**Background**

We build garden machines for a large tool manufacturer, which sells them under several brand names and renews our agreement every year. It wants a battery robot lawn mower for private gardens that needs no boundary wire. Owners are not mechanics: they set the height, change the blades, carry the machine indoors and hose it down.

**Goals**

- Cut a strip 180 mm wide.
- Let the owner set the cutting height by hand, at least from 25 to 55 mm, in six settings or more.
- Mow 700 m² once in a ten-hour day, with 3 hours of running on a charge and at most 2 hours of charging.
- Climb slopes of 15 degrees.
- Sense contact with an obstacle, and stop at a push on the top. After a stop or a lift the blades stand still within 2 s.
- Let the owner change blades with an ordinary screwdriver.
- Let a brand change its colour without any change to the working machine.

**Constraints**

- 20,000 machines a year.
- At most 660 mm long, 440 mm wide, 290 mm high and 9 kg.
- Protection to IP45; years of sun, wet grass, sand and fertiliser.
- Loads without damage: 80 N at the carrying handle, 250 N from a person leaning on the middle of the top, 80 N down on the body over a wheel, 200 N on the stop control, 250 N against the front, 3 N m on the height control.
- The manufacturer's 18 V lithium-ion system.
- The existing charging station has two sprung contacts at 110 mm centres, which meet the mower's nose 170 to 185 mm above the ground and give 21 V at 3 A.
- IEC 60335-2-107 for robotic mowers, with its foot probe.

---

**What a day's mowing asks of the drives**

A day holds two runs of 3 h with a charge after each. 700 m² in strips of 180 mm is 3,890 m, so 0.18 m/s would do without overlap. I allow a factor of two for overlap and turns, which asks for 0.36 m/s. A 210 mm wheel at 35 rpm gives 0.385 m/s.

On 15 degrees a 9 kg mower pulls back with 9 × 9.81 × sin 15° = 23 N. Rolling drag in grass, taken as a tenth of the weight, adds 8.5 N. Each of two driven wheels then needs 31.5 N × 0.105 m / 2 = 1.65 N m. A 36 mm brushless motor of 15 W with a 169:1 planetary gearbox gives 2.5 N m, and 4.5 at its peak.

**Three wheels, with the cutter ahead of the axle**

Two rear wheels drive and steer, and one caster carries the nose. Two casters would carry the nose more widely, but four wheels on a stiff body rock on uneven ground. One caster would then hang free, and the lift sensor on its stem would report a lift.

The disc stands 120 mm ahead of the axle. Directly under the axle it would need its seal between the wheel motors, whose ends are 82 mm apart, and the seal's flange is 94 mm across. The caster's stem is 180 mm ahead of the disc. Its roller sweeps 78 mm and the blades 90 mm, which leaves about 12 mm.

**A disc that can hit a stone**

A rigid bar would pass every blow to the motor. Instead, three 3 g blades swing on a 162 mm disc and fold back under its edge. Each hangs on one cross-head screw in a brass insert. The pivots are 64 mm out and the tips reach 90 mm, so the cut is 180 mm. A 60 W motor turns the disc directly: 0.2 N m at 2,800 rpm is 59 W. The disc is PA6-GF30 and its hub is turned aluminium. An end screw draws the hub against the shaft's shoulder, and rotation tightens it.

**Changing the height without tilting the cut**

A hinged deck is simpler, but even a 200 mm arm tilts by 8.6 degrees over the 30 mm of travel asked for, which is 27 mm across the cut. So the motor's carrier slides on two 8 mm steel rods.

The keypad begins 20 mm behind the motor's axis, so a 70 mm dial has no room above the motor and stands 80 mm ahead of it. It turns an acetal cam with a helical lip of 50 mm lead, which runs between a finger and a toe of the carrier and drives it both ways. One step of 36 degrees is 5 mm, and 288 degrees covers 20 to 60 mm.

Where the finger rests, the lip rises at about 18 degrees, more than the friction angle of plastic on plastic (11 degrees at 0.2), so a ball plunger in nine notches holds the dial. The sleeves are 42 mm long and the weight hangs 60 mm from the rods. They would jam only above a friction of 42 / (2 × 60) = 0.35.

**One dry tub**

Motors, main board and sensors lie in a PP-GF30 tub under a screwed lid with a foam cord. Each way in has its own seal: a lip seal and O-ring at each wheel, an EPDM bellows round the cutter, a lip seal on the dial's stem, a grommet for the charging leads, a foam gasket at the battery's cover, and membrane vents. The cutter's shaft relies on its motor's sealed bearings. The keypad's board has its own gasketed case in the hood. Its lead and the camera's end in sealed M12 and M8 plugs on the tub's right wall, reached from below once the shell is on. The cutter's lead has a free loop for the lift.

The 5S2P pack of 2.5 Ah cells lies behind the axle under a finned cover. It holds 18 V × 5 Ah = 90 Wh. The mower may draw a mean of 24 W, so 3 h take 72 Wh.

**Stopping: bar, bumper, lift**

The red bar tips 5 degrees on two springs, at 3 to 5 N on its rear edge. Bar, bumper and caster each carry a magnet that is read through the tub's wall or lid by two Hall switches of opposite level, so a broken core is noticed.

A floating shell would sense contact everywhere, but the dial turns in the hood and fits on the cam's stem with only 0.2 mm of play. So the shell is fixed and a separate bumper slides 15 mm. Its two springs, of 1.1 N/mm each, together start at 11 N and end at 44 N. At full stroke the bumper meets the tub.

**Leaning on the hood**

250 N acts 140 mm ahead of the axle, and the roller trails at 260 mm. The caster takes 250 × 140 / 260 = 135 N, and I add 20 N of the mower's weight. The roller stands 54 mm from the rod's outer corner: 155 N × 54 mm on the 49 mm³ of a 7.94 mm rod is 170 MPa, against 355 for the steel.

The axle takes the other 115 N and most of the weight. With 200 N on one wheel, 22 mm outside the shoulder where the shaft's flats begin, that section of 83 mm³ sees 200 × 22 / 83 = 53 MPa. The wheel nut clamps a sintered steel drive plate against the shaft's shoulder, not through the plastic rim.

**Processes at 20,000 a year**

This volume carries injection moulds for nearly every body part, so ribs, bosses and funnels come with the shape. In return, most walls stay at 2.5 to 3 mm, faces have draft and almost every part opens in one direction; among the injection moulds only the tub's needs slides, for its motor seats. The upper covers are ASA for the sun; bumper and corner guards are PP. Drive flanges are PA6-GF30; carrier and caster housing are PBT-GF30, which hardly swells in the wet. Blades, clamp ring, slotted plate and contacts are stamped. Motors, gearboxes, bearings, seals, battery, camera and plugs are bought.

**Assembly and service**

Rods, sockets and sensors go into the tub first, then the wheel drives from outside, the caster from below, and the bellows and the carrier with its cam from above. Board and lid close it; tray and disc follow from below. The shell is built up aside with hood, dial, stop bar and trim, lowered into two funnels and screwed from below. Bumper, wheels and battery come last. Battery and blades are reached from underneath without opening the tub.

**Check against the brief**

- No boundary wire: a stereo camera looks ahead and a magnetometer finds magnetic marker strips; to be tested.
- Cut of 180 mm: met.
- Height: met, 20 to 60 mm in nine settings. Play of 0.35 mm on the rods lets the far blade tip sag by 0.35 / 42 × 150 = 1.2 mm.
- 700 m² a day: to be tested; speed is 0.385 m/s against 0.36.
- Running 3 h: to be tested. 90 Wh at 24 W gives 3.75 h, and still 3 h when the pack has aged to 80% of its capacity. Cells of 2 Ah would hold 72 Wh and give exactly 3 h, with nothing left for ageing.
- Charging within 2 h: to be tested. 5 Ah / 3 A = 1.7 h before the current tapers, which leaves 0.3 h for the taper.
- 15 degrees: met in torque; grip on wet grass to be tested. There is no holding brake, only electrical braking, which slows a parked mower but doesn't hold it; its creep has to be measured, and if it rolls the drives need a brake. A rise of 260 × sin 3° = 14 mm under the caster also takes a climbing mower to the tilt switch's 18 degrees and stops it until somebody presses start; a delay or another limit has to be worked out.
- Contact: missed, except straight ahead for obstacles about 72 to 110 mm high; lower ones pass under the bumper. The bumper slides only backward, so it misses a touch at the side or rear, and an off-centre hit is to be tested. The shell's nose stands only about 4 mm behind the bumper, so the controller slows the mower when the camera sees a tall obstacle. It takes a sudden rise in the wheel motors' current for a touch that the bumper doesn't feel; both are to be tested. The bumper must also stand 15 − 4 = 11 mm further forward, at 604 mm overall; how its ends, springs and magnet follow has to be worked out.
- Stop by hand: to be tested. A full push swings the bar's magnet 78.5 × sin 5° = 7 mm past its two Hall switches; whether both always trip within that has to be worked out from its field and the tolerances. Blades still in 2 s: about 0.9 s is expected; to be tested.
- Lift: at the nose the caster's stem drops 10 mm with its magnet, and the switching is to be tested; missed at the handle. A lift by the handle leaves the caster loaded until a tilt switch trips at 18 degrees, with the wheels 260 × sin 18° = 80 mm up. The drives are bolted fast into the sealed tub, so the handle needs a switch that stops the blades when a hand closes on it. The M12 plug has two pins free; the switch's place, seal and lead have to be worked out. A lift by the rear edge would still run on to 18 degrees; whether IEC 60335-2-107 accepts that must be checked.
- Blade change: met, one screw each.
- Brand colour: met; trim, dial and wheel covers are separate mouldings.
- Size and mass: met, 593 × 396 × 257 mm (604 long with the bumper further forward) and 8.0 kg. That is 78 N, so the 80 N at the handle leaves almost nothing for a jerk when somebody picks the mower up.
- Handle: 80 N puts about 70 N on each rear trim screw; to be tested. A load taken up suddenly counts double, and the mower may grow to 9 kg, so the test takes 2 × 9 × 9.81 = 177 N. The handle's middle, of about 700 mm³, then sees at most 177 × 184 / 4 / 700 = 12 MPa, of some 40 that ASA bears, and 10 mm of thread at each rear screw 155 / (π × 4.2 × 10) = 1.2 MPa.
- Height control: 3 N m is 114 N on the dial's stop, or 15 MPa, which it takes. But at the lowest cut the carrier lands on the tub just as the dial meets that stop. Only 0.3 mm of play then keeps the torque off the carrier's toe, and the mouldings may vary by more, so the tub's rests for the carrier must stand lower. If the slide is blocked, the same torque puts about 380 N on the carrier. Its finger takes that on the way up, at 76 MPa of some 130 for PBT-GF30; the toe that pulls it down would see about 200 MPa and may break, so a jam on the way down is a miss. The toe needs 200 / 76 = 2.6 times its section modulus; it can grow only in width, as it clears the bellows' clamp ring by 1 mm at the lowest cut, and the room for that at the cam has to be worked out.
- Hood, wheel guard, stop bar and front loads: to be tested on the assembled body.
- IP45 and years outdoors: to be tested.
- 18 V: met in voltage, with five cells in series; whether the manufacturer's own pack and plug fit the well of 114 × 83 × 44 mm must be asked. Charging station: the contacts are 110 mm apart and slope up from 168 to 185 mm above the ground, as the station needs, but whether the station's own still reach over a bumper 11 mm further forward must be checked.
- IEC 60335-2-107 with its foot probe: missed at the nose, the rest to be tested. The guard is open toward the nose, where the bumper's edge is 72 mm up and the blades begin 219 mm behind it. A child's hand fits under that edge unsensed, so the tray needs a comb across its front; its gaps and room behind the caster have to be worked out.

**Not yet in the model below**

- Hold up its release: handle switch, tilt switch's delay or new limit, comb, toe, lower rests for the carrier, bumper 11 mm further forward.

design.py (build123d, millimetres) builds the pieces and their assembly, and ends with product, the parts list, where each made piece names the folder of its shop programs. Its other words: bodies: what moves as one, the first standing still; joins: how the copies of a body hold; joints: a tree, each at 0 in the pose drawn; holds_by: the pair that keeps a setting, or hand, or load; lifted: off the floor for this move; flexible: thin and springy; stops: copies that meet at the end of a range; couples: gears, screws, belts and cables; followers: pushed along until they touch; rolls: how it runs on the floor; springs: their two ends; cables: drawn only; order: each copy with the way it comes from, and how far; show: about six seconds of the product at work; along: threaded on before the wire is fixed; slings: cloth or cord fast to two bodies; yearly: how many are made in a year; spec: the ratings, loads, sizes and flows of such a product; drives: what moves each axis; tools: tool points with their payload; unit: two parts of one bought reducer or screw. Part 1 of 4:

FILE: design.py
"""Robot lawn mower, 180 mm cut. x points to its left, y to its rear; the origin lies on the ground under the rear axle."""

import functools
import math

from build123d import *


WALL, HULL = 2.5, 3  # of covers, and of shell, tub and lid
DRAFT = 1  # degrees
PIN_DRAFT, STEM_DRAFT = 0.6, 0.8  # on bosses, ribs and bores; on the dial's stem
SHUT_DRAFT = 3.5  # on edges along which a mould's halves shut on each other
ROOT_R = 0.7  # at the roots of ribs and posts; inside corners between walls are rounded by half the wall

# Main axes
AXLE_Z = 105
WHEEL_X = 175  # middle of each tread
CUTTER_Y = -120
CUT_HEIGHT, CUT_LOW, CUT_HIGH, CUT_STEP = 35, 20, 60, 5
DIAL_Y, DIAL_STEP = -200, 36
CASTER_Y, CASTER_TRAIL = -300, 40
STOP_Y, STOP_Z, STOP_ANGLE = -26, 235, 5
BUMP, DROP = 15, 10  # travel of the bumper, in which the mower stops from full speed, and of the caster's stem

# Shell. Each row is one station from nose to tail: foot of the skirt (x, y), shoulder, edge of the deck, foot of the spine, top of the spine (x, y).
SKIRT_Z = 60
SHELL_ROWS = [
    ((0, -429), (0, -423, 140), (0, -413, 158), (0, -343, 186), (0, -326)),
    ((36, -429), (35, -423, 140), (30, -413, 158), (26, -343, 186), (24, -326)),
    ((76, -420), (73, -414, 140), (58, -404, 158), (52, -343, 186), (48, -326)),
    ((98, -410), (94, -404, 140), (74, -391, 159), (74, -343, 186), (64, -326)),
    ((112, -398), (107, -393, 140), (88, -375, 155), (79, -337, 176), (70, -322)),
    ((130, -378), (125, -373, 140), (106, -361, 152), (79, -325, 170), (71, -312)),
    ((153, -344), (147, -340, 140), (133, -333, 151), (79, -305, 171), (71, -298)),
    ((171, -305), (164, -302, 140), (154, -295, 150), (79, -284, 173), (71, -280)),
    ((171, -270), (164, -268, 140), (155, -264, 149), (79, -258, 175), (71, -256)),
    ((171, -220), (164, -220, 140), (154, -220, 149), (79, -220, 176), (71, -220)),
    ((171, -165), (164, -165, 140), (153, -165, 148), (79, -165, 176), (71, -165)),
    ((158, -135), (154, -135, 140), (141, -135, 149), (79, -135, 176), (71, -135)),
    ((148, -112), (145, -112, 141), (130, -112, 152), (79, -108, 177), (71, -108)),
    ((148, -75), (145, -75, 146), (118, -75, 172), (79, -75, 185), (71, -75)),
    ((148, -20), (145, -20, 150), (110, -20, 187), (79, -30, 191), (71, -30)),
    ((148, 60), (145, 58, 150), (110, 45, 189), (79, 4, 192), (71, 2)),
    ((148, 112), (144, 109, 150), (108, 80, 189), (74, 23, 192), (67, 18)),
    ((136, 148), (132, 144, 150), (92, 98, 189), (56, 35, 192), (52, 29)),
    ((98, 162), (96, 160, 150), (72, 104, 189), (36, 41, 192), (33, 35)),
    ((50, 162), (49, 160, 150), (40, 104, 189), (16, 43, 192), (15, 37)),
    ((0, 162), (0, 160, 150), (0, 104, 189), (0, 43, 192), (0, 37)),
]
DECK_Y, DECK_Z, DECK_SLOPE = -326, 190, 0.09  # the top of the spine, under the hood
SKIRT_EDGE = [(-440, 113), (-249, 113), (-226, 123), (-200, 123), (-166, 84), (-164, 66), (-106, 66), (-96, 100), (-34, 100), (-26, 136), (26, 136), (34, 110), (180, 110)]  # y, z
FLARE_ROWS = [(60, 172, -173, 188, -155, -110), (124, 165.5, -171, 184.5, -153, -111), (130, 163, -170.5, 180.5, -152.5, -111.3), (150, 146, -169, 151, -150, -113)]  # wheel guards: z, root x and y, outer x, its front y, rear y

# Hood. Stations from front to rear: foot, side crease, top crease, crown (y, z). Its sides stand upright instead of tucking in
HOOD_ROWS = [
    ((85, -342, 187), (84, -351, 206), (66, -363, 234), (-372, 237)),
    ((83, -300, 195), (82.5, -300, 214), (66.5, -300, 238), (-300, 241)),
    ((80.5, -210, 214), (80, -210, 228), (67, -210, 243), (-210, 246)),
    ((79, -110, 228), (78.5, -110, 239), (67.5, -110, 247), (-110, 250)),
    ((78, -17.6, 236), (77.5, -18, 244), (68, -18.4, 248), (-18.4, 252)),
]

# Trim. Stations from its tip to the middle of the handle: inner edge, band, shoulder, valley, ledge, outer edge, and the depth of the inner lip.
LIP_LEAN = 0.04
TRIM_ROWS = [
    ((87.5, -335, 183), (91, -342, 177), (96, -347, 171), (101, -348.5, 167), (106, -347, 164), (111, -342.5, 161.5), 5.5),
    ((87, -326, 190), (95, -330, 185), (100.5, -332, 179), (105, -333, 174), (110, -333, 170), (120, -331, 160), 6),
    ((86.5, -316, 196), (97, -316, 191), (106, -316, 181), (112, -316, 175), (118, -315, 170), (129, -319, 158), 7),
    ((85, -294, 205), (97, -294, 199), (114, -292, 181), (122, -290, 174), (137, -287, 165), (149, -290, 156), 7),
    ((84, -262, 216), (96, -262, 210), (117, -262, 180), (122, -262, 175), (141, -262, 165), (152, -264, 154), 7),
    ((82.5, -205, 227), (95, -205, 222), (108, -205, 196), (117, -200, 174), (141, -200, 164), (151, -200, 154), 7),
    ((81.5, -150, 235), (94, -150, 231), (104, -150, 211), (113, -145, 174), (140, -145, 164), (150, -145, 154), 7),
    ((81, -115, 239), (93, -115, 236), (103, -115, 220), (111, -115, 175), (139, -115, 164), (149, -112, 154), 7),
    ((80.5, -90, 242), (93, -90, 239), (103, -90, 225), (108, -92, 190), (120, -95, 180), (128, -95, 173), 8),
    ((80, -50, 245), (93, -50, 242), (104, -50, 231), (105.5, -50, 217), (106.5, -50, 209), (107.5, -50, 201), 10),
    ((80, 5, 247), (93, 5, 245), (105, 5, 236), (105.4, 5, 230), (105.8, 5, 225), (106.2, 5, 220), 17),
    ((80, 42, 248), (93, 50, 246), (105, 56, 237), (105.4, 56, 232), (105.8, 56, 227), (106.2, 56, 222), 23),
    ((70, 72, 248), (82, 84, 246), (93, 94, 237), (93.3, 94.3, 232), (93.6, 94.6, 227), (93.9, 94.9, 222), 26),
    ((36, 88, 248), (42, 103, 246), (48, 117, 237), (48, 117.2, 232), (48, 117.4, 227), (48, 117.6, 222), 26),
    ((0, 90, 248), (0, 106, 246), (0, 121, 237), (0, 121.2, 232), (0, 121.4, 227), (0, 121.6, 222), 26),
]

# Fenders. Stations from front to rear: inner edge, crease, outer edge, lip.
FENDER_EDGE = 107.2
FENDER_ROWS = [
    ((116, -127, 175.8), (125, -124, 172.8), (147, -117, 162.8), (151, -113, 158.6)),
    ((112, -116, 189), (122, -114, 187), (149, -108, 180), (152, -104, 176)),
    ((109, -94, 205), (120, -93, 204), (152, -88, 201), (155, -85, 196)),
    ((108, -54, 223.3), (119, -54, 223), (159, -48, 224), (161, -46, 218)),
    ((107, -6, 234.4), (118, -6, 234), (166, 0, 233), (168, 0, 227)),
    ((107, 26, 238.5), (117, 27, 238), (155, 28, 235), (156, 30, 229)),
    ((107, 42, 239.3), (114, 43, 239), (132, 45, 237), (133, 46, 231)),
    ((107, 52, 239.2), (109, 53, 239), (113, 54, 238), (114, 55, 232)),
]

# What the shell carries: (x, y, height of the seat)
HOOD_SEATS = [(50, -280, 220), (50, -130, 227), (62, -34, 229)]
TRIM_SEATS = [(100, -275, 178), (100, -190, 183), (92, -30, 224), (92, 48, 227)]
FENDER_SEATS = [(125, -30, 210), (122, 28, 218)]
GUARD_SEATS = [(127, 111, 141), (112, 132, 141)]
BUMPER_POSTS = [(103, -330), (145, -216)]
FASCIA_SEAT = (58, -312, 195)
PANEL_HOLE_D, CAMERA_HOLE, CAMERA_HOLE_D, STEM_HOLE_D = 40, (-24, -296), 26, 19  # the two leads pass with their plugs on

# Nose and rear of the shell
POCKET, POCKET_STEP, POCKET_FLOOR = (22, 20, 0, -353), (14, 11, 0, -355), 175  # width, length, x, y
FIN_PLAN, FIN_PLAY = (40.8, -380.9), 0.4  # length, y
TRIM_BED, TRIM_BED_RADII, TRIM_BED_DEPTH = [(83, -371), (106, -357), (131, -330), (149, -295), (149, -258), (83, -258)], [9, 40, 60, 30, 4, 4], 0.9
RIB_COUNT, RIB_PITCH, RIB_ROOT, RIB_TOP = 25, 6.6, 129, 171.6
LABEL, LABEL_FOOT, LABEL_TOP = (160, 30, 0, 149.4), 100, 139
RIB_FRAME, WARNING_FIELD = (177, 60, 0, 157), (136, 16, 0, 115.5)
REAR_SLOPE = [(104, 189), (160, 150)]  # y, z
CHEEK_OUTLINE, CHEEK_RADII = [(64, -41), (101, -41), (101, 58), (82, 58), (64, 0)], [6, 8, 8, 8, 6]  # the wall under each end of the handle
CHEEK_DROP = 4  # below the top of the spine
STOP_WALL, STOP_WALL_RADII, STOP_WALL_TOP = [(66, -30), (66, 16), (0, 41), (-66, 16), (-66, -30)], [4, 30, 80, 30, 4], 238  # it reaches up into the stop bar

# Hood
HOOD_FRONT = -369.5
WELL_R, WELL_Z, WELL_HOLE, TICK_R = 37.2, 228, 20.7, 45.7
KEYPAD_SIZE, KEYPAD_Y, KEYPAD_Z, KEYPAD_T, KEYPAD_CORNER = (98, 66), -67, 245, 1.2, 9
DISPLAY_Y, DISPLAY_OUTLINE, DISPLAY_WINDOW_T = -78, [(32, -14), (43, 0), (32, 14)], 1
KEYS_X, KEYS_Y, KEY_SIZE = (-31.5, -10.5, 10.5, 31.5), -50, (15, 11)
DISPLAY_HOLE, KEY_HOLE, KEY_SKIN, KEY_RISE, KEY_GAP, SWITCH_HEIGHT = (56, 23), (18, 14), 0.6, 0.8, 0.3, 5
PANEL_POSTS, PANEL_Z = [(40, -91), (40, -63)], 234.9
CASE_OUTLINE, CASE_CORNER, CASE_WALL, CASE_Z = [(48, -100), (48, -40), (-48, -40), (-68, -60), (-68, -100)], 6, 2, 226  # the sealed case of the panel board and the rain pins
CASE_SCREWS = [(38, -104), (-10, -104), (-58, -104), (30, -36), (-20, -36), (-62.8, -49.2)]
CASE_GASKET, CASE_GASKET_T, CASE_SQUEEZED, CASE_CUP, CASE_CUP_Z = (-0.8, 3.6), 2, 1.4, 30, 213  # the gasket's edges lie so far inside the outline
HOOD_RIB_YS, HOOD_RIB_Z = (-252, -148), 231
RAIN_X, RAIN_YS, RAIN_Z, RAIN_WELL = -60, (-82, -72), 244.5, (9, 21)
RAIN_D, RAIN_HEAD, RAIN_TOP, RAIN_LENGTH, RAIN_FLOOR = 3, 5, 3, 10, 3.5  # knurled under the head and M3 from there on
FASCIA_OUTLINE = [(81.2, 188.4), (80.4, 204.6), (63.6, 229.6), (32, 232.4)]  # x, z
FASCIA_FOOT, FASCIA_LEAN = (-338, 187), 24  # y and z of its face; degrees from upright
LENS_X, LENS_Z, LENS_D, CAMERA_WINDOW = 30, 211, 15, (108, 24, 1.5)
CAMERA_Y, CAMERA_EARS, CAMERA_CASE = -333, 55, (96, 22, 16)

# Stop bar
STOP_OUTLINE = [(76, -17), (76, 24), (0, 57), (-76, 24), (-76, -17)]
STOP_RADII = [3, 45, 100, 45, 3]
STOP_INNER_RADII = [3, 44, 100, 44, 3]
STOP_TOP, STOP_RELIEF, STOP_BROW = 256.5, (92, 12, 0, -18), 5
STOP_ARM_X, TRUNNION_D, TRUNNION_PLAY, STOP_CORING = 40, 4.3, 0.2, (14, 12, 60, -8)
STOP_SPRING, STOP_SEAT_Z, STOP_CUP_Z, STOP_CUP_R = (38, 10), 223, 230, 7.2
STOP_MAGNET, STOP_MAGNET_SIZE, STOP_STEM_D = (0, 0, 156.5), (12, 6), 15  # it hangs just over the lid
STOP_SENSOR_Y, STOP_SENSOR_HEIGHT = -4, 15.5  # on the main board, under the lid: the magnet swings past, and its field there turns round
STOP_COIL, BUMPER_COIL, CASTER_COIL = (0.8, 10, STOP_TOP - WALL - STOP_SEAT_Z), (1, 13, 24), (0.8, 12, 25.7)  # wire, outside and fitted length

# Dial and lift
DIAL_R, DIAL_Z, DIAL_TOP, GRIP_TOP = 35, 228.6, 243, 254
DETENT_R, DETENT_NOTCH, DETENT_GAP = 33.3, (2.57, 1.8), 0.2  # half width and depth of a notch
PLUNGER_D, PLUNGER_LENGTH, PLUNGER_BALL, PLUNGER_STROKE = 8, 16, 4.5, 1.5
LIMIT_RADII, SOCKET_D, SOCKET_Z, SOCKET_PLAY = (25, 27.6), 20, 219, 0.2
LEAD = 360 / DIAL_STEP * CUT_STEP
CAM_R, CAM_Z, CAM_HIGH, CAM_LOW = 28, 101, -114, 214  # the angles at which its ramp ends
LIP_R, LIP_T, TOE_ANGLE, TOE_PLAY = 33, 3, 75, 0.3  # the ramp's lip runs between the carrier's finger and toe, so it drives both up and down
STEM_D, STEM_FLAT, STEM_END, STEM_SEAL = 15, 1.8, 238, (26, 7)
ROD_AT, ROD_D, ROD_PLAY, ROD_Z, ROD_LENGTH = (44, -180), 8, 0.35, 89, 100
OVERRUN = 1  # of the carrier beyond the highest cut

# Carrier, tray and disc: heights above the blades
CUP_R, CUP_Z, CUP_TOP, CUP_FLOOR = 33, 24, 110, 3
SLEEVE_D, SLEEVE_Z, SLEEVE_TOP, FINGER_Z, FINGER_R, FINGER_SPAN = 14, 81, 123, 110, 2.2, (31, 58)
TRAY_SCREW_R, MOTOR_SCREW_R = 26.5, 14.5
CUTTER_MOTOR_D, CUTTER_MOTOR_LENGTH = 42, 64
MOTOR_RING, MOTOR_GROOVE = (35, 1.5), (17.3, 19.3, 1.15)  # an ISO 3601 O-ring, and its groove
TRAY_OUTLINE, TRAY_CORNER, TRAY_FRONT, TRAY_Z, TRAY_FOOT = [(119, -115), (119, 32), (76, 97)], 22, -88, 19.5, -3
TRAY_LUG, LUG_SIZE, LUG_TOP, TRAY_RIB = (58, -98), (11.6, 21.6), 72, (199, 2.4, 0, 46)
DISC_R, DISC_Z, PIVOT_R, HUB_SCREW_R = 81, 2.5, 64, 13
BLADE_LENGTH, BLADE_WIDTH, BLADE_T, BLADE_TIP, BLADE_HOLE = 35.5, 18, 0.7, 25.6, 6.2
BLADE_ANGLES, BLADE_BEVEL, BLADE_CORNER, BLADE_SEAT = (90, 210, 330), 20, 0.5, 1.2
INSERT_HOLE, INSERT_KNURL, INSERT_LENGTH = 5.6, 6.3, 6  # heat-set inserts M4
HUB_Z, HUB_D, HUB_FLANGE, HUB_NECK, HUB_TOP, HUB_BORE = 11.5, 34, 6, 18, 22.5, 8
HUB_PILOT, HUB_FOOT, CUTTER_SHAFT_D, CUTTER_SHAFT_END = 13, 9, 10, 9.5  # an end screw draws the hub against the shoulder of the shaft
BOOT_FOLDS, BOOT_RADII, BOOT_WALL, BOOT_FLANGE = 5, (34.7, 41.2), 1.3, 47
CUFF_R, CUFF_WALL, CUFF_HEIGHT, BAND_SIZE = 31.9, 2, 10, (7, 0.6)  # the bellows' cuff is stretched over the cup, and an ear clamp squeezes it

# Charging fins: side profile (y, z)
FIN_X, FIN_WIDTH, FIN_Z, FIN_EAR = 55, 9, 156, (11, -376)
CONTACT_PATH = [(-397, 147), (-397, 168), (-381, 184), (-372, 184), (-372, 176)]
CONTACT_WIDTH, CONTACT_T, CONTACT_R = 4.8, 0.8, 1  # its front leg ends in a DIN 46244 tab, 4.8 x 0.8, ahead of the lid
BARB_ZS, BARB_SIZE, FIN_TOE = (FIN_Z - 0.1, 180.9), (0.2, 2.4), 4  # on each edge of the front and the rear leg
RECEPTACLE_LENGTH, TAB_LENGTH = 15.5, 6  # DIN 46247
TAB_Y, TAB_TOP = CONTACT_PATH[0][0] - CONTACT_T / 2, CONTACT_PATH[0][1] + TAB_LENGTH

# Bumper and strip
BUMPER_Z, BUMPER_TOP, STRIP_TOP, STRIP_END, STRIP_RIBS = 72, 98.5, 112, -252, 122
BUMPER_ARM = [(163, -222), (162, -165)]  # its ends slide inside the skirt
BUMPER_OPENING = [(52, -386.5), (88, -352), (93, -322), (102, -292), (135, -246), (137, -204), (154.5, -200), (155, -150)]
BUMPER_EDGE = [(-440, 72), (-344, 72), (-339, 68), (-326, 68), (-321, 72), (-171, 72), (-174.6, 124), (-140, 124)]  # y, z
BUMPER_EAR = [(-273, 97), (-247.5, 112), (-225.6, 121.8), (-180.4, 121.8), (-180, 97)]  # y, z
BUMPER_SPRING, BUMPER_PLAY, SPRING_POCKET_TOP, THRUST_RIB = (33, -412.3, 105), 0.4, 109, 3.4
BUMPER_MAGNET, BUMPER_MAGNET_SIZE = (71.5, -299, 102.8), (8, 4)  # side and thickness; it passes under its sensor, 90 mm from the magnetometer
NOTCH, NOTCH_TOP, NOTCH_WALL = (26, 24.5, 78.3, -291.8), 107.8, 2  # in the tub's side, for that magnet
STRIP_SCREWS, STRIP_TAB = [(66, -401), (144, -310)], (9, 9, 0, -414.8)

# Corner guards
GUARD_OUTLINE, GUARD_Z, GUARD_TOP = [(193, 119), (197, 131), (174, 157), (136, 157), (97, 139), (116, 96), (140, 98), (146, 119)], 73, 109.6
GUARD_ARCH = [(181, 72), (150, 86), (134, 101)]  # its lower edge: x, z
GUARD_FIELD, GUARD_RIBS = [(180, 123), (181.5, 128), (172, 145), (148, 145), (142.5, 138), (151, 123)], (154, 161, 168)

# Tub and lid
TUB_OUTLINE = [(54, -372), (100, -250), (116, -200), (116, 42), (88, 142)]
TUB_RADIUS, FLOOR_Z, RIM_Z, RIM_WIDTH = 18, 96, 140, 7
LID_TOP, DOME, DOME_TOP, CORD_D, CORD_OFFSET, CORD_GROOVE = 153, (116, 176, 0, -154), 190, 3, 2.25, 2.1
CASTER_DOME, CASTER_DOME_TOP, LID_PLAY, LID_SLOT = (54, 90, 0, -274), 174, 1, (4.4, 6)  # lid and tub shrink alike; the play and the slots take up their scatter
LID_SCREWS = [(22, -382.5), (75, -346), (102, -274), (126.5, -185), (126.5, -78), (119, 70)]
TAIL_SCREW, TAIL_BOSS = (66, 152.5), (98, 147.5)  # the lid's last two screws go in from below
SHELL_PILOT, PILOT_SLACK = (121.5, -237), 0.7  # here the shell's bosses drop into funnels; the right one is a slot, which takes up the scatter across the tub
SHELL_SCREWS, RIM_T, GUSSET = [(94, -304), SHELL_PILOT, (129.5, -54), (112.5, 104)], 4.4, (2.4, 26, 6.4)  # gussets: thickness, height, and distance from the screw
WELL_OUTLINE, WELL_FLOOR, SKID_X = [(112.5, 24), (112.5, 42), (86, 139)], 66, 96
BATTERY_SIZE, BATTERY_Y, BATTERY_POCKET = (105, 74, 43), 82, (114, 83, 43.8)  # ten 18650 cells
HATCH_SIZE, HATCH_SCREWS, HATCH_Z, HATCH_FINS, HATCH_FIELD = (160, 110), [(71, 36), (71, 128)], 64, [(14, 68), (42, 68), (68, 43)], (130, 90)
GASKET_OUTSIDE, GASKET_INSIDE, GASKET_T, BATTERY_RIBS = (130, 99, 8), (118, 87, 4), 3, (-36, -12, 12, 36)
FRAME_WALL, FRAME_HEIGHT = 2.4, 14  # stiffens the cover and holds the battery
SEAT_X, SEAT_SCREW, FLANGE_SIZE, FLANGE_T, FLANGE_SKIRT, FLANGE_END = 138, (27, 22), (60, 72), 3, 20, 12.2  # face of the motor seat; its screws in y and z; the drive flange
SEAT_FLOOR = AXLE_Z - 28.5
GLAND_R, GLAND_WIDTH, LEAD_IN, LEAD_ANGLE = (20, 21.6), 2.6, 1.8, 20  # for the flange's O-ring, 40 x 2, with a lead-in to ISO 3601-2
BOOT_D, BOOT_Z, BOOT_SCREW_R, BOOT_SCREWS, BOOT_SQUEEZED = 87, 117, 51, 6, 1.5
CLAMP_BORE, CLAMP_T, CLAMP_EAR = 70.4, 2.5, 12
BOOT_FOOT, BOOT_TOP = CUP_Z + 0.5, BOOT_Z - CUT_HEIGHT
FLOOR_RIBS, BREATHER_D = (-52, -164), 6
BOX_OUTLINE, BOX_Z = [(82, -269), (96, -228)], 86
BRACKET, BRACKET_Z, BRACKET_PIN = (30, 34, 58, -237), 84, (35, 6, 58, -224)
FLOOR_POCKETS, POCKET_DEPTH = [((6, 13, 41, -284), FLOOR_Z), ((13, 6, 58, -261), BOX_Z), ((8, 7, 35, -237), BOX_Z), ((10, 11, 58, -241.5), BRACKET_Z)], 3
PLATE_Y, PLATE_SIZE, PLATE_T, PLATE_SCREW = -255, (74, 23), 1.5, 31
PLATE_CORNER, PLATE_SLOTS, SLOT_PITCH, SLOT_SIZE = 3, 11, 4.8, (2.4, 16)
NOSE_Y, NOSE_SCREWS, NOSE_FLANGE, NOSE_BOX, NOSE_Z = -343, [(47, -356), (47, -330), (56, -315)], (106, 44), (78, 44), 88
NOSE_RIBS, NOSE_RIB_SIZE = (-13.5, 0, 13.5), (9, 3.6)
SUMP, SUMP_Z = (50, 30, 0, -345), 90.5  # it holds the magnetometer low, inside the nose cover

# Boards and their leads
BOARD_T = 1.6
MAIN_OUTLINE, MAIN_Z, MAIN_POSTS = (176, 108, 0, 10), 129, [(78, -36), (-78, -36), (0, -36), (46, 56), (-46, 56)]
PLUGS = {"left": 56, "right": -56, "cutter": -24, "battery": 28, "camera": 11, "panel": -9, "bump": -14, "lift": 2, "marker": 18, "charge": 0}  # along the main board's edges
MOUTH, PEG_AHEAD, PEG_PITCH = 9, 4.32, 4.7  # Micro-Fit 3.0 sockets: first row of pins from the edge, and their pegs
BUZZER = (-52, 42)  # with a vent over it in the lid
PANEL_SIZE, PANEL_Y, PANEL_PLUG, RAIN_PLUG = (88, 52), -70, (0, -61), (-22, -78)
SENSOR_SIZE, SENSOR_PITCH, HALL_Y = (38, 18), 28, -6.5
BUMP_SENSOR, LIFT_SENSOR, MARKER_SENSOR = (62, -294, 110), (0, -279.7, 162.3), (0, SUMP[3], 97.5)
BATTERY_LEAD = (30, 104)
SOCKET_YS, SOCKET_HEIGHT = {"panel": -150, "camera": -180}, 118  # sealed sockets in the tub's right wall, reached from below when the shell is on
SOCKETS = {"panel": (12, 8.4, 9, 16, 15, 20, 4, 19, 3), "camera": (8, 5.4, 7, 10, 12, 13, 3, 12, 2.5)}  # IEC 61076-2: thread, insert, depth; wall thread, its length; flange, its thickness; nut, its thickness
CABLE_PLUGS = {"panel": (20, 14, 19, 26, 29), "camera": (10, 11, 12.5, 19, 24)}  # ring, its length; body, its bend, its arm
PANEL_GROMMET_HOLE, PANEL_LEADS, CAMERA_LEAD = 18, {"panel": (5, 0)}, 3.5  # each lead's diameter, and its place across the grommet
FLOOR_GROMMET, FLOOR_HOLE, FLOOR_LEADS = (-58, -290), 14, {"plus": (2, 3), "minus": (2, -3)}
GROMMET_SQUEEZE = 1.06  # its diameter over the hole's

# Caster
ROD_WIRE, ROD_BEND, CASTER_ARM, ARM_Z, STEM_TOP = 7.94, 12, 36, 79, 165  # 5/16 inch wire
ROLLER_R, ROLLER_HALF = 38, 24
ROLLER_BORE = 19.5  # behind each bearing
CASTER_BEARING, ROLLER_BEARING = (8, 22, 7), 13  # ISO 15 size 608 and where it stands
STEM_BEARING, STEM_BEARINGS, STEM_BUSH = (10, 22, 6), (96, 139), (8.05, 5.5, 15, 1)  # size 6900; the stem slides in a plastic bush in each: bore, length, flange, its thickness
CASTER_SPRING_TOP = STEM_BEARINGS[1] - STEM_BUSH[3]  # under the upper bush; it pushes the stem out when the nose is lifted
HOUSING_R, HOUSING_TOP = 13.8, 145.5
HOUSING_RING, HOUSING_EAR = 19, (16, 14, 22, -9)  # the ears stand ahead of the rod's arm, where a driver reaches them
LIFT_MAGNET_SIZE, PEDESTAL_Z = (8, 15, 5), 143

# Wheels, along the axle from the middle of the tread
TYRE_R, TREAD_R, TREAD_HALF, LUGS = 105, 98.5, 23, 26
COVER_R, COVER_FLOOR, SPOKES, HOOK_R = 88, 12, 5, 64
WHEEL_TURN = -55
RIM_R, WEB_Z, HUB_SEAT = 91, -2, -12
SHAFT_D, SHAFT_SEAT, SHAFT_FLATS = 12, 10, 8
PLATE_HEX, DRIVE_PLATE_T, PLATE_SLEEVE, HUB_WALL = 24, 10, 15, 4  # the nut, at 8 N m, clamps washer, sleeve and plate against the shaft's shoulder
WHEEL_BEARING, WHEEL_SEAL, WHEEL_SEAL_Z = (12, 21, 5), (12, 20, 5), 6.7  # ISO 15 size 6801 and an ISO 6194 seal
SEAT_GRIP = 0.05  # by which a bored seat is smaller than its bearing or seal
INNER_RING = {8: 12.5, 10: 13.8, 12: 14.9}  # outside of a bearing's inner ring, by its bore
GEARBOX_D, GEARBOX_LENGTH, WHEEL_MOTOR_LENGTH, GEARBOX_SCREW_R, GEAR_RATIO = 36, 42, 55, 15.5, 169

# Thread-forming screws, by their size: pilot hole, clearance hole and boss
PILOT = {2.9: 2.3, 3.5: 2.8, 4.2: 3.3}
CLEAR = {2.9: 3.3, 3.5: 4, 4.2: 4.7}
BOSS = {2.9: 6.2, 3.5: 7.4, 4.2: 8.6}
RISER_D = 14.5
SINK = 0.5  # how far a boss reaches into the wall that carries it


# ---------------------------------------------------------------- Sculpted surfaces


def flip(point):
    return (-point[0], *point[1:])


def flow(points, closed=False):
    """Points on the smooth curve that hugs a polygon, two for each corner. An open curve keeps its ends."""
    p = [Vector(*q) for q in points]
    p = [p[-1], *p, p[0]] if closed else p
    out = [q for a, b, c in zip(p, p[1:], p[2:]) for q in ((a + b) / 2, (a + b * 6 + c) / 8)]
    return out[1:] + out[:1] if closed else [p[0], *out, (p[-2] + p[-1]) / 2, p[-1]]


def inward(rails, wall, closed=False):
    """The rails of the inner face, a wall's thickness behind the outer, mitred at each crease."""
    out, count = [], len(rails[0])
    hand = math.copysign(1, (rails[1][3] - rails[1][2]).cross(rails[2][2] - rails[1][2]).Z)
    for k, rail in enumerate(rails):
        row = []
        for i, p in enumerate(rail):
            along = rail[(i + 1) % count] - rail[i - 1] if closed else rail[min(i + 1, count - 1)] - rail[max(i - 1, 0)]
            sides = [p - rails[k - 1][i]] * (k > 0) + ([rails[k + 1][i] - p] if k + 1 < len(rails) else [])
            normals = [along.cross(side).normalized() * hand for side in sides]
            row.append(p - (normals[0] + normals[-1]) * (wall / (1 + normals[0].dot(normals[-1]))))
        out.append(row)
    return out


def strips(rails, blends, curve):
    """The faces between neighbouring rails, with a blend of the given width along each inner rail."""
    faces, last = [], rails[0]
    for before, rail, after, blend in zip(rails, rails[1:], rails[2:], blends):
        a, b = ([p + (q - p) * (blend / ((q - p).length + 2.1 * blend)) for p, q in zip(rail, other)] for other in (before, after))
        middle = [(p + q * 2 + r) / 4 for p, q, r in zip(a, rail, b)]
        faces.append(Face.make_surface_from_curves(curve(last), curve(a)))
        faces.append(Shell.make_loft([Wire([curve(points)]) for points in (a, middle, b)]).face())
        last = b
    return [*faces, Face.make_surface_from_curves(curve(last), curve(rails[-1]))]


def spline(points, tangents=None):
    return Edge.make_spline(points, tangents, parameters=list(range(len(points))), scale=False)


def closed_up(faces):
    solid = Solid(Shell(faces))
    return solid if solid.volume > 0 else Solid(solid.wrapped.Reversed())


def panel(rails, blends, wall=WALL):
    """An even wall under a surface that is stretched over rails."""
    rails = [flow(rail) for rail in rails]
    outer, inner = strips(rails, blends, spline), strips(inward(rails, wall), blends, spline)
    edges = [pair for a, b in zip(outer, inner) for pair in zip(a.edges(), b.edges())]
    middles = [edge.center(CenterOf.MASS) for edge, _ in edges]
    rims = [Face.make_surface_from_curves(*pair) for pair, m in zip(edges, middles) if sum((m - n).length < 1e-4 for n in middles) == 1]
    return closed_up(outer + inner + rims)


def deck(y):
    return DECK_Z + DECK_SLOPE * (y - DECK_Y)


def half_ring(points):
    """The left half of a rail that runs all round."""
    half = points[: len(points) // 2 + 1]
    return spline(half, [Vector(half[1].X, 0, 0), Vector(-half[-2].X, 0, 0)])


def shell_body(wall=0.0):
    """The shell as one solid or, with a wall, the room in it."""
    rows = [((*foot, SKIRT_Z), *middle, (*top, deck(top[1]))) for foot, *middle, top in SHELL_ROWS]
    rails = [flow([*rail, *map(flip, rail[-2:0:-1])], closed=True) for rail in zip(*rows)]
    if wall:
        rails = inward(rails, wall, closed=True)
        rails[0] = [Vector(p.X, p.Y, SKIRT_Z - 1) for p in rails[0]]
        rails[-1] = [Vector(p.X, p.Y, deck(p.Y) - wall) for p in rails[-1]]
    sides = strips(rails, (3, 3, 2), half_ring)
    ends = [Face(Wire([edge, edge.mirror(Plane.YZ)])) for edge in (half_ring(rails[0]), half_ring(rails[-1]))]
    return closed_up([*sides, *(face.mirror(Plane.YZ) for face in sides), *ends])


# ---------------------------------------------------------------- Drafted features


def tan(degrees):
    return math.tan(math.radians(degrees))


def polar(radius, degrees, centre=(0, 0)):
    return centre[0] + radius * math.cos(math.radians(degrees)), centre[1] + radius * math.sin(math.radians(degrees))


def both(places):
    """Each place, and its mirror image on the right side."""
    return [p for place in places for p in (tuple(place), flip(place))]


def whole(half):
    """A symmetric outline from its left half."""
    return [*half, *map(flip, half[::-1])]


def oblong(width, length, x=0.0, y=0.0):
    return [(x + sx * width / 2, y + sy * length / 2) for sx, sy in ((1, -1), (1, 1), (-1, 1), (-1, -1))]


def shrunk(outline, by):
    """An outline that runs anticlockwise, moved inward."""
    p, out = [Vector(*q) for q in outline], []
    for a, b, c in zip(p[-1:] + p, p, p[1:] + p[:1]):
        m, n = (Vector(-way.Y, way.X).normalized() for way in (b - a, c - b))
        q = b + (m + n) * (by / (1 + m.dot(n)))
        out.append((q.X, q.Y))
    return out


def ring(outline, z, radius=0.0):
    """A level wire through the corners of an outline, rounded by one radius or by one for each corner."""
    p, edges = [Vector(x, y, z) for x, y in outline], []
    if not radius:
        return Wire.make_polygon(p)
    corners = []
    for a, b, c, r in zip(p[-1:] + p, p, p[1:] + p[:1], radius if isinstance(radius, list) else [radius] * len(p)):
        u, v = (a - b).normalized(), (c - b).normalized()
        half = math.acos(u.dot(v)) / 2
        corners.append((b + u * (r / math.tan(half)), b + (u + v).normalized() * (r / math.sin(half) - r), b + v * (r / math.tan(half))))
    for corner, following in zip(corners, corners[1:] + corners[:1]):
        edges += [Edge.make_three_point_arc(*corner), Edge.make_line(corner[2], following[0])]
    return Wire(edges)


def stack(outline, levels, radius=0.0, least=0.5):
    """A solid through levels (z, inset) of one outline, whose corners keep at least that radius."""
    radii = radius if isinstance(radius, list) else [radius] * len(outline)
    return Solid.make_loft([ring(shrunk(outline, inset), z, radius and [max(r - inset, least) for r in radii]) for z, inset in levels], ruled=True)


def pad(outline, z0, z1, radius=0.0, draft=DRAFT, inset=0.0):
    """An outline raised or sunk from z0 to z1, narrowing by the draft."""
    return stack(outline, [(z0, inset), (z1, inset + abs(z1 - z0) * tan(draft))], radius)


def turned(profile, at=(0, 0)):
    """A profile (r, z) revolved about an upright axis. A third number rounds that corner."""
    section = Face(Wire.make_polygon([(r, 0, z) for r, z, *_ in profile]))
    for r, z, radius in (corner for corner in profile if any(corner[2:])):
        section = section.fillet_2d(radius, section.vertices().sort_by_distance((r, 0, z))[:1])
    return Solid.revolve(section, 360, Axis.Z).moved(Location((*at[:2], 0)))


def lies_at(edge, heights):
    return any(all(abs((edge @ t).Z - z) < 0.01 for t in (0, 0.4, 1)) for z in heights)


def eased(solid, radius, *heights):
    """A solid with its level edges at those heights rounded."""
    return solid.fillet(radius, [edge for edge in solid.edges() if lies_at(edge, heights)])


def inside_corners(part, *heights):
    """The sharp inside corners of a part that lie level at those heights."""
    normals = {}
    for face in part.faces():
        for edge in face.edges():
            if lies_at(edge, heights):
                normals.setdefault(edge, []).append(face.normal_at(edge @ 0.5))
    return ShapeList(edge for edge, sides in normals.items() if sides[0].cross(sides[-1]).dot(edge % 0.5) < -0.8)


def peg(at, d, z0, z1, draft=PIN_DRAFT):
    """A boss or a core pin, of diameter d at z0, that narrows toward z1."""
    return turned([(0, z0), (d / 2, z0), (d / 2 - abs(z1 - z0) * tan(draft), z1), (0, z1)], at)


def across(profile, x0, x1):
    """A side profile (y, z) drawn from x0 to x1."""
    return Solid.extrude(Face(Wire.make_polygon([(x0, y, z) for y, z in profile])), (x1 - x0, 0, 0))


def bore(at, d, z0, z1):
    return peg(at, d, z0, z1, 0)


def tube(at, outer, inner, z0, z1, draft=PIN_DRAFT):
    """A boss with its pilot hole, of diameter outer at z0."""
    return turned([(inner / 2, z0), (outer / 2, z0), (outer / 2 - abs(z1 - z0) * tan(draft), z1), (inner / 2, z1)], at)


def collar(at, outer, inner, z0, z1):
    """A ring that stands on z0, drafted on both sides toward z1."""
    lean = abs(z1 - z0) * tan(PIN_DRAFT)
    return turned([(inner / 2, z0), (outer / 2, z0), (outer / 2 - lean, z1), (inner / 2 + lean, z1)], at)


def pilot(at, size, z0, z1):
    """The hole for a thread-forming screw, with its mouth at z0."""
    return peg(at, PILOT[size] + 0.15, z0, z1)


def screw_boss(at, size, z0, z1):
    """A boss for a thread-forming screw: its face at z0, widening toward its root at z1."""
    hole, rim, lean = PILOT[size] / 2 + 0.075, BOSS[size] / 2, abs(z1 - z0) * tan(PIN_DRAFT)
    return turned([(hole, z0), (rim, z0), (rim + lean, z1), (hole - lean, z1)], at)


def blind_boss(at, size, z0, depth):
    """The outside of a boss that stands on z0 and stays shut above a pilot hole of that depth."""
    return peg(at, BOSS[size] + 0.4, z0, z0 + depth + 2)


def riser(at, top, foot, wall=0.0):
    """A hollow post that carries a screw in its head or, with a wall, the room in it."""
    return peg(at, RISER_D - 2 * wall, top - wall, foot - wall, -DRAFT)


def up_to(sheet, solids):
    """What lies under the sheet of each solid, raised a little into it."""
    return [min(solid.cut(sheet).solids(), key=lambda part: part.bounding_box().min.Z).moved(Location((0, 0, SINK))) for solid in (s.moved(Location((0, 0, -SINK))) for s in solids)]


def off_wall(outline, at):
    """A frame on the side of an outline that is nearest to a point, with its x toward that point, and the distance."""
    foot, point = ring(outline, 0).closest_points(Vertex(*at[:2], 0))
    return Plane(foot, x_dir=point - foot, z_dir=(0, 0, 1)).location, (point - foot).length


def band(outline, z0, z1, radius, width, draft=PIN_DRAFT, inset=0.0):
    """A wall that follows an outline, of that width at z0, thinning toward z1."""
    beyond = math.copysign(0.1, z1 - z0)
    return pad(outline, z0, z1, radius, draft, inset).cut(pad(outline, z0 - beyond, z1 + beyond, radius, -draft, inset + width))


def spun(solid, angles):
    return [solid.rotate(Axis.Z, angle) for angle in angles]


def pair(*solids):
    return [*solids, *(solid.mirror(Plane.YZ) for solid in solids)]


def flare(wall=0.0):
    """The guard ahead of the left wheel or, with a wall, the room in it."""
    wires = []
    for k, (z, root_x, root_y, outer, front, rear) in enumerate(FLARE_ROWS):
        outline = [(130, root_y - 6), (root_x - 4, root_y - 2), (outer, front), (outer, rear), (130, rear)]
        wires.append(ring(shrunk(outline, wall), z - wall * (0.4, 0.3, 0.7, 1)[k], [r - wall for r in (6, 6, 16, 6, 6)]))
    return Solid.make_loft(wires, ruled=True)


def hood_skin():
    left = [[row[k] for row in HOOD_ROWS] for k in range(3)]
    return panel([*left, [(0, *row[3]) for row in HOOD_ROWS], *([flip(p) for p in rail] for rail in left[::-1])], (1, 1, 300, 1, 1))


def trim_skin():
    rows = []
    for *points, lip in TRIM_ROWS:
        x, y, z = points[0]
        way = Vector(x - points[1][0], y - points[1][1]).normalized() * (LIP_LEAN * lip)
        rows.append([(x + way.X, y + way.Y + (1.5 if not rows else 0), z - lip), *points])
    return panel([[*rail, *map(flip, rail[-2::-1])] for rail in zip(*rows)], (1.5, 2, 2, 4, 3))


def fender_skin():
    return panel(list(zip(*FENDER_ROWS)), (3, 2))


# ---------------------------------------------------------------- Shell and what it carries


def rear_ribs():
    """Ribs that run down the rear slope and over its shoulder."""
    ribs = []
    for k in range(RIB_COUNT):
        x = (k - RIB_COUNT // 2) * RIB_PITCH
        levels = [(LABEL_FOOT, 3.9, 163.2), (149, 3, 162.6), (152.5, 2.9, 160.6), (RIB_TOP, 2.5, 133)]
        ribs.append(Solid.make_loft([ring([(x + w / 2, RIB_ROOT), (x + w / 2, y), (x - w / 2, y), (x - w / 2, RIB_ROOT)], z) for z, w, y in levels], ruled=True))
    return ribs


def over_slope(height):
    """What lies behind the rear slope and the rear wall, and up to that height over them."""
    (y0, z0), (y1, z1) = REAR_SLOPE
    return across([(y0, LABEL_FOOT), (y1 + 3.2, LABEL_FOOT), (y1 + 2.4, z1 - 2), (y1, z1 + height), (y0, z0 + height)], -100, 100)


def stop_wall():
    """The wall round the sides and the rear of the stop bar's springs."""
    wall = band(STOP_WALL, deck(STOP_Y) - 3, STOP_WALL_TOP, STOP_WALL_RADII, WALL)
    front = STOP_OUTLINE[0][1] + 5
    return wall & across([(front - 0.4, deck(front) - 1), (60, deck(60) - 1), (60, 240), (front, 240)], -80, 80)


def fender_webs():
    """They tie the left fender's posts to each other and to the cheek."""
    (x0, y0, z0), (x1, y1, z1) = FENDER_SEATS
    return [pad([(x0 + 1.4, y0), (x1 + 1.4, y1), (x1 - 1.4, y1), (x0 - 1.4, y0)], 155, z0 - 2, draft=PIN_DRAFT), pad(oblong(26, 2.8, x1 - 13, y1), 160, z1 - 4, draft=PIN_DRAFT)]


def cheek(wall=0.0):
    """The shell's rise under the handle's left end or, with a wall, the room in it."""
    top = [(y, deck(y) - CHEEK_DROP - wall) for y in (80, -60)]
    return stack(CHEEK_OUTLINE, [(160 - wall, wall - 3), (225, wall)], CHEEK_RADII) & across([(-60, 130), (80, 130), *top], 50, 150)


def crowned(room):
    """A room in the shell, with the corner round its ceiling rounded."""
    return room.fillet(HULL / 2, room.faces().filter_by(GeomType.PLANE).sort_by(Axis.Z)[-1].edges())


def stop_cradle():
    x = STOP_ARM_X + 3.7
    return pad(oblong(2.8, 12, x, STOP_Y), deck(STOP_Y) - 1.5, STOP_Z + 2.3, draft=PIN_DRAFT)

def make_shell():
    seats = both(HOOD_SEATS + TRIM_SEATS + FENDER_SEATS)
    label, pocket = oblong(*LABEL), oblong(*POCKET)
    post_foot = BUMPER_TOP - WALL - BUMPER_PLAY
    cradle_r = TRUNNION_D / 2 + TRUNNION_PLAY
    with BuildPart() as room:
        add([crowned(shell_body(HULL)), *pair(flare(HULL), crowned(cheek(HULL).solid())), pad(label, LABEL_FOOT - 1, LABEL_TOP - HULL, 1, inset=HULL)])
        add([riser(seat, seat[2], 140, WALL) for seat in seats])
        add(pad(pocket, 200, POCKET_FLOOR - WALL, 3, 3, -WALL), mode=Mode.SUBTRACT)
        add([screw_boss(at, 4.2, RIM_Z, 200) for at in both(SHELL_SCREWS)], mode=Mode.SUBTRACT)
        add([screw_boss(seat, 4.2, seat[2], 190) for seat in both(GUARD_SEATS)], mode=Mode.SUBTRACT)
        add([screw_boss((x + side * FIN_EAR[0], FIN_EAR[1]), 2.9, FIN_Z + WALL, 190) for x in (FIN_X, -FIN_X) for side in (1, -1)], mode=Mode.SUBTRACT)
        add([turned([(0, post_foot), (3.4, post_foot), (3.45, BUMPER_TOP + 0.2), (6, BUMPER_TOP + 0.2), (7.2, 190), (0, 190)], at) for at in both(BUMPER_POSTS)], mode=Mode.SUBTRACT)
        add([peg(at, BOSS[3.5] + 0.3, 200, 183) for at in both([FASCIA_SEAT])], mode=Mode.SUBTRACT)
    with BuildPart() as shell:
        body = shell_body()
        add([body, *pair(flare(), cheek()), pad(label, LABEL_FOOT, LABEL_TOP, 1)])
        add([bed.cut(body.moved(Location((0, 0, -TRIM_BED_DEPTH)))) for bed in pair(pad(TRIM_BED, 185, 140, TRIM_BED_RADII))], mode=Mode.SUBTRACT)
        add(rear_ribs())
        add([band(oblong(*RIB_FRAME), LABEL_FOOT, 180, 6, 4) & over_slope(1.8), band(oblong(*WARNING_FIELD), 168, 190, 3, 1.6) & over_slope(0.7)])
        add([*(riser(seat, seat[2], 145) for seat in seats), *pair(*fender_webs()), stop_wall()])
        add([pad(pocket, 200, POCKET_FLOOR, 3, 3), pad(oblong(*POCKET_STEP), POCKET_FLOOR + 1, POCKET_FLOOR - 1, 1.5, 3)], mode=Mode.SUBTRACT)
        add(room.part, mode=Mode.SUBTRACT)
        add(across([*SKIRT_EDGE, (180, 40), (-440, 40)], -220, 220).cut(*(bore(at, 14, 90, 130) for at in both(BUMPER_POSTS))), mode=Mode.SUBTRACT)
        # On the spine: posts for the fascia, cradles and spring cups for the stop bar
        add([peg(at, BOSS[3.5], FASCIA_SEAT[2], deck(at[1]) - 1, -PIN_DRAFT) for at in both([FASCIA_SEAT])])
        add(pair(stop_cradle()))
        add([turned([(0, STOP_SEAT_Z), (5.3, STOP_SEAT_Z), (5.4, STOP_CUP_Z), (STOP_CUP_R, STOP_CUP_Z), (STOP_CUP_R + 0.15, deck(at[1]) - 1.2), (0, deck(at[1]) - 1.2)], at) for at in both([STOP_SPRING])])
        add([peg(at, 7, STOP_SEAT_Z - 2, 210, -PIN_DRAFT) for at in both([STOP_SPRING])], mode=Mode.SUBTRACT)
        notch = whole([(1.2, -cradle_r), (cradle_r, -1.2), (cradle_r + 0.15, 5)])
        add(across([(STOP_Y + y, STOP_Z + z) for y, z in notch], -STOP_ARM_X - 8, STOP_ARM_X + 8), mode=Mode.SUBTRACT)
        # Holes
        add([bore(seat, CLEAR[4.2], seat[2] - 4, seat[2] + 1) for seat in seats], mode=Mode.SUBTRACT)
        add([pilot(at, 3.5, FASCIA_SEAT[2], 180) for at in both([FASCIA_SEAT])], mode=Mode.SUBTRACT)
        add([turned([(0, 90), (PILOT[4.2] / 2, 90), (PILOT[4.2] / 2, 112), (3.4, 112), (4.6, 195), (0, 195)], at) for at in both(BUMPER_POSTS)], mode=Mode.SUBTRACT)
        add([peg((0, DIAL_Y), STEM_HOLE_D, 203, 194, -30), peg(PANEL_PLUG, PANEL_HOLE_D, 220, 205), peg(CAMERA_HOLE, CAMERA_HOLE_D, 198, 185)], mode=Mode.SUBTRACT)
        add(pad(oblong(STOP_STEM_D + 5, STOP_STEM_D + 8, STOP_MAGNET[0], STOP_MAGNET[1] - 1), 224, 212, 9), mode=Mode.SUBTRACT)
        add(pair(pad(oblong(FIN_WIDTH, FIN_PLAN[0], FIN_X, FIN_PLAN[1]), 150, 190, FIN_WIDTH / 2 - 0.3, PIN_DRAFT, -FIN_PLAY)), mode=Mode.SUBTRACT)
    return shell.part


def keypad_outline():
    return oblong(*KEYPAD_SIZE, 0, KEYPAD_Y)


def dial_angles():
    """Where the dial's pointer stands at each cutting height."""
    return [(height - CUT_HEIGHT) / CUT_STEP * DIAL_STEP for height in range(CUT_LOW, CUT_HIGH + 1, CUT_STEP)]


def limit_bar(angle, centre=(0, 0)):
    """The outline of the dial's rib, or of the lug in the well that it meets at each end of its turn. Each is one step wide"""
    (inner, outer), half = LIMIT_RADII, DIAL_STEP / 2
    return [polar(r, angle + side * half, centre) for r, side in ((inner, -1), (outer, -1), (outer, 1), (inner, 1))]


def case_boss(at):
    """A boss for the panel's cover, tied to the wall of the case."""
    frame, reach = off_wall(CASE_OUTLINE, at)
    return screw_boss(at, 2.9, CASE_Z, 260).fuse(frame * pad(oblong(reach - 1.4, 4.4, reach / 2 - 1.2), CASE_Z, 260, draft=-PIN_DRAFT))


def hood_ribs():
    (x, front, _), (_, rear, _), _ = HOOD_SEATS
    outlines = [oblong(1.3, rear - front - 7, side * x, (front + rear) / 2) for side in (1, -1)] + [oblong(2 * x, 1.3, 0, y) for y in HOOD_RIB_YS]
    return [pad(outline, HOOD_RIB_Z, 260, draft=-PIN_DRAFT) for outline in outlines]


def make_hood():
    skin, dial = hood_skin(), (0, DIAL_Y)
    rain = oblong(*RAIN_WELL, RAIN_X, sum(RAIN_YS) / 2)
    plunger = (-DETENT_R, DIAL_Y)
    with BuildPart() as hood:
        add(skin)
        hollows = [turned([(0, WELL_Z - WALL), (WELL_R + WALL, WELL_Z - WALL), (WELL_R + WALL + 0.4, 238), (WELL_R + WALL + 4, 244), (WELL_R + WALL + 4.2, 260), (0, 260)], dial)]
        hollows += [pad(keypad_outline(), KEYPAD_Z - WALL, 260, KEYPAD_CORNER, -DRAFT, -WALL - 0.3), pad(rain, RAIN_Z - RAIN_FLOOR, 260, 4.2, -DRAFT, -2)]
        keepers = pair(pad(oblong(2.2, 9, STOP_ARM_X + 3.8, STOP_Y), STOP_Z + 2.45, 260, draft=-PIN_DRAFT), pad(oblong(2.2, 3, STOP_ARM_X, STOP_Y + 5), STOP_Z + 6, 260, draft=-PIN_DRAFT))
        add(up_to(skin, [*hollows, *keepers, peg(plunger, 15, WELL_Z - PLUNGER_LENGTH, 260, -PIN_DRAFT), *(screw_boss(seat, 4.2, seat[2], 260) for seat in both(HOOD_SEATS))]))
        add(up_to(skin, [*hood_ribs(), band(CASE_OUTLINE, CASE_Z, 260, CASE_CORNER, CASE_WALL, -PIN_DRAFT), *map(case_boss, CASE_SCREWS)]))
        add([screw_boss(at, 2.9, PANEL_Z + BOARD_T, KEYPAD_Z - WALL + SINK) for at in both(PANEL_POSTS)])
        add(pad(oblong(80, 4, 0, HOOD_FRONT - 2), 245, 225, draft=0), mode=Mode.SUBTRACT)  # a flat for the gate
        add(turned([(0, WELL_Z), (WELL_R - 0.3, WELL_Z), (WELL_R, 239.5), (WELL_R + 6, 250), (0, 250)], dial), mode=Mode.SUBTRACT)
        add([stack(keypad_outline(), [(KEYPAD_Z, -0.3), (256, -2.5)], KEYPAD_CORNER), pad(rain, RAIN_Z, 256, 4.2, -5)], mode=Mode.SUBTRACT)
        add(pad(limit_bar(90 + dial_angles()[-1] + DIAL_STEP, dial), WELL_Z - 1, WELL_Z + 3.5, draft=PIN_DRAFT))
        add([bore(dial, WELL_HOLE, 220, 230), bore(plunger, PLUNGER_D - 1, 210, 230), *(bore((RAIN_X, y), RAIN_D - 0.1, 235, 250) for y in RAIN_YS)], mode=Mode.SUBTRACT)
        add([pad(oblong(*DISPLAY_HOLE, 0, DISPLAY_Y), 246, 240, 1.5), *(pad(oblong(*KEY_HOLE, x, KEYS_Y), 246, KEYPAD_Z - WALL - 0.1, 4) for x in KEYS_X)], mode=Mode.SUBTRACT)
        tick = pad(oblong(4, 1.4, TICK_R), 0, 5, draft=-DRAFT)
        for angle in dial_angles():
            x, y = polar(TICK_R, angle, dial)
            height = max(point.Z for point, _ in skin.find_intersection_points(Axis((x, y, 0), (0, 0, 1))))
            add(tick.rotate(Axis.Z, angle).moved(Location((*dial, height - 0.6))), mode=Mode.SUBTRACT)
    return hood.part


def make_panel_cover():
    top, floor = CASE_Z - CASE_SQUEEZED, CASE_CUP_Z + HULL
    with BuildPart() as cover:
        add([pad(CASE_OUTLINE, top, top - WALL, CASE_CORNER, inset=-2), *(peg(at, 9, top, top - WALL, DRAFT) for at in CASE_SCREWS)])
        add([peg(at, 5.8, top - 1, CASE_Z) for at in CASE_SCREWS])  # they set the gasket's squeeze
        add(band(CASE_OUTLINE, top - 1, top + 4, CASE_CORNER, 1.6, inset=CASE_GASKET[1] + 0.2))
        add(peg(PANEL_PLUG, CASE_CUP, top - 1, CASE_CUP_Z, DRAFT))
        add([peg(PANEL_PLUG, CASE_CUP - 2 * WALL, top + 1, floor, DRAFT), bore(PANEL_PLUG, PANEL_GROMMET_HOLE, CASE_CUP_Z, floor)], mode=Mode.SUBTRACT)
        add([peg(at, CLEAR[2.9], CASE_Z, top - WALL, -DRAFT) for at in CASE_SCREWS], mode=Mode.SUBTRACT)
    return cover.part


def make_panel_gasket():
    with BuildPart() as gasket:
        for inset, mode in zip(CASE_GASKET, (Mode.ADD, Mode.SUBTRACT)):
            add(pad(CASE_OUTLINE, 0, CASE_GASKET_T, CASE_CORNER, 0, inset), mode=mode)
    return gasket.part


def make_trim():
    skin = trim_skin()
    with BuildPart() as trim:
        add(skin)
        add(up_to(skin, [screw_boss(seat, 4.2, seat[2], 260) for seat in both(TRIM_SEATS)]))
    return trim.part


@functools.cache
def make_left_fender():
    skin = fender_skin()
    with BuildPart() as fender:
        add(skin)
        add(up_to(skin, [screw_boss(seat, 4.2, seat[2], 260) for seat in FENDER_SEATS]))
        gussets = [forward(pad([(x + 3, z + 1), (x + 27, z + 19), (x + 27, 260), (x + 3, 260)], -y - 3, 3 - y, draft=0)) & pad(oblong(80, 1.6, x, y), z, 261, draft=-PIN_DRAFT) for x, y, z in FENDER_SEATS]
        add(up_to(skin, gussets))
        add(pad(oblong(4, 120, FENDER_EDGE - 2, 10), 245, 215, draft=0), mode=Mode.SUBTRACT)  # a flat for the gate
    return fender.part


def make_right_fender():
    with BuildPart() as fender:
        add(make_left_fender())
        mirror(about=Plane.YZ, mode=Mode.REPLACE)
    return fender.part


def fascia_y(z):
    return FASCIA_FOOT[0] - (z - FASCIA_FOOT[1]) * tan(FASCIA_LEAN)


def forward(solid):
    """A feature drawn in the plane (x, z), with its height toward the nose."""
    return solid.rotate(Axis.X, 90)


def make_fascia():
    deep = WALL / math.cos(math.radians(FASCIA_LEAN))
    x, y, z = FASCIA_SEAT
    front = [(fascia_y(180), 180), (fascia_y(240), 240)]
    with BuildPart() as fascia:
        add(across([*front, (front[1][0] + deep, 240), (front[0][0] + deep, 180)], -90, 90))
        add(forward(pad(whole(FASCIA_OUTLINE), 330, 370, draft=0)), mode=Mode.INTERSECT)
        add([forward(screw_boss((side * CAMERA_EARS, LENS_Z), 2.9, -CAMERA_Y, 352)) for side in (1, -1)])
        tab = across([(-345, z - 0.3), (y - 5, z), (y + 7, z + 0.12), (y + 7, z + WALL - 0.12), (y - 5, z + WALL), (-345, z + WALL + 0.3)], x - 10, x + 10) & forward(pad(oblong(18, 10, x, z), 345, 300))
        slot = pad(oblong(CLEAR[3.5], 14, x, y + 5), z - 2, z + 5, 1.9, 0)
        rib = across([(-350, z + 1), (y + 5, z + 1), (y + 5, z + WALL + 0.5), (-350, z + 14)], x + 5, x + 10) & forward(pad(oblong(2.4, 40, x + 7.2, z + 5), 351, 300, draft=PIN_DRAFT))
        add(pair(tab.cut(slot), rib))
        add(across([*front, (-400, 240), (-400, 180)], -90, 90), mode=Mode.SUBTRACT)
        add([forward(peg((side * LENS_X, LENS_Z), LENS_D + 1, 365, 335)) for side in (1, -1)], mode=Mode.SUBTRACT)
    return fascia.part


def make_camera_window():
    with BuildPart() as window:
        with BuildSketch():
            SlotOverall(*CAMERA_WINDOW[:2])
        extrude(amount=CAMERA_WINDOW[2])
    return window.part


def make_keypad():
    with BuildPart() as keypad:
        with BuildSketch():
            RectangleRounded(*KEYPAD_SIZE, KEYPAD_CORNER)
            with Locations((0, DISPLAY_Y - KEYPAD_Y)):
                Polygon(*whole(DISPLAY_OUTLINE), align=None, mode=Mode.SUBTRACT)
        extrude(amount=KEYPAD_T)
        keys = [(x, KEYS_Y - KEYPAD_Y) for x in KEYS_X]
        add([pad(oblong(*KEY_SIZE, *key), KEYPAD_T - 0.1, KEYPAD_T + KEY_RISE, 3, 20) for key in keys])
        # Each key is a thin embossed skin that spans its hole in the hood, with a peg over the tact switch
        web, cap = KEYPAD_T - KEY_SKIN, KEYPAD_T + KEY_RISE - KEY_SKIN
        add([pad(oblong(*KEY_HOLE, *key), -0.1, web, 4, 20) for key in keys] + [pad(oblong(*KEY_SIZE, *key), web - 0.1, cap, 3, 20, 0.45) for key in keys], mode=Mode.SUBTRACT)
        add([peg(key, 3, cap + 0.1, PANEL_Z + BOARD_T + SWITCH_HEIGHT + KEY_GAP - KEYPAD_Z) for key in keys])
    return keypad.part


def display_window_outline():
    return shrunk(whole(DISPLAY_OUTLINE), 0.3)


def make_display_window():
    with BuildPart() as window:
        with BuildSketch():
            Polygon(*display_window_outline(), align=None)
        extrude(amount=DISPLAY_WINDOW_T)
    return window.part


def make_rain_pin():
    head, shank = RAIN_HEAD / 2, RAIN_D / 2
    with BuildPart() as pin:
        with BuildSketch(Plane.XZ):
            with BuildLine():
                Polyline((head, RAIN_TOP / 2), (head, 0), (shank, 0), (shank, 0.3 - RAIN_LENGTH), (shank - 0.3, -RAIN_LENGTH), (0, -RAIN_LENGTH), (0, RAIN_TOP))
                RadiusArc((0, RAIN_TOP), (head, RAIN_TOP / 2), 2.8)
            make_face()
        revolve(axis=Axis.Z)
    return pin.part


def stop_cup_z():
    """The rim of the bar's spring cups, which meets the shell's at the end of the stroke."""
    return STOP_CUP_Z + (STOP_SPRING[1] + STOP_CUP_R - STOP_Y) * tan(STOP_ANGLE)
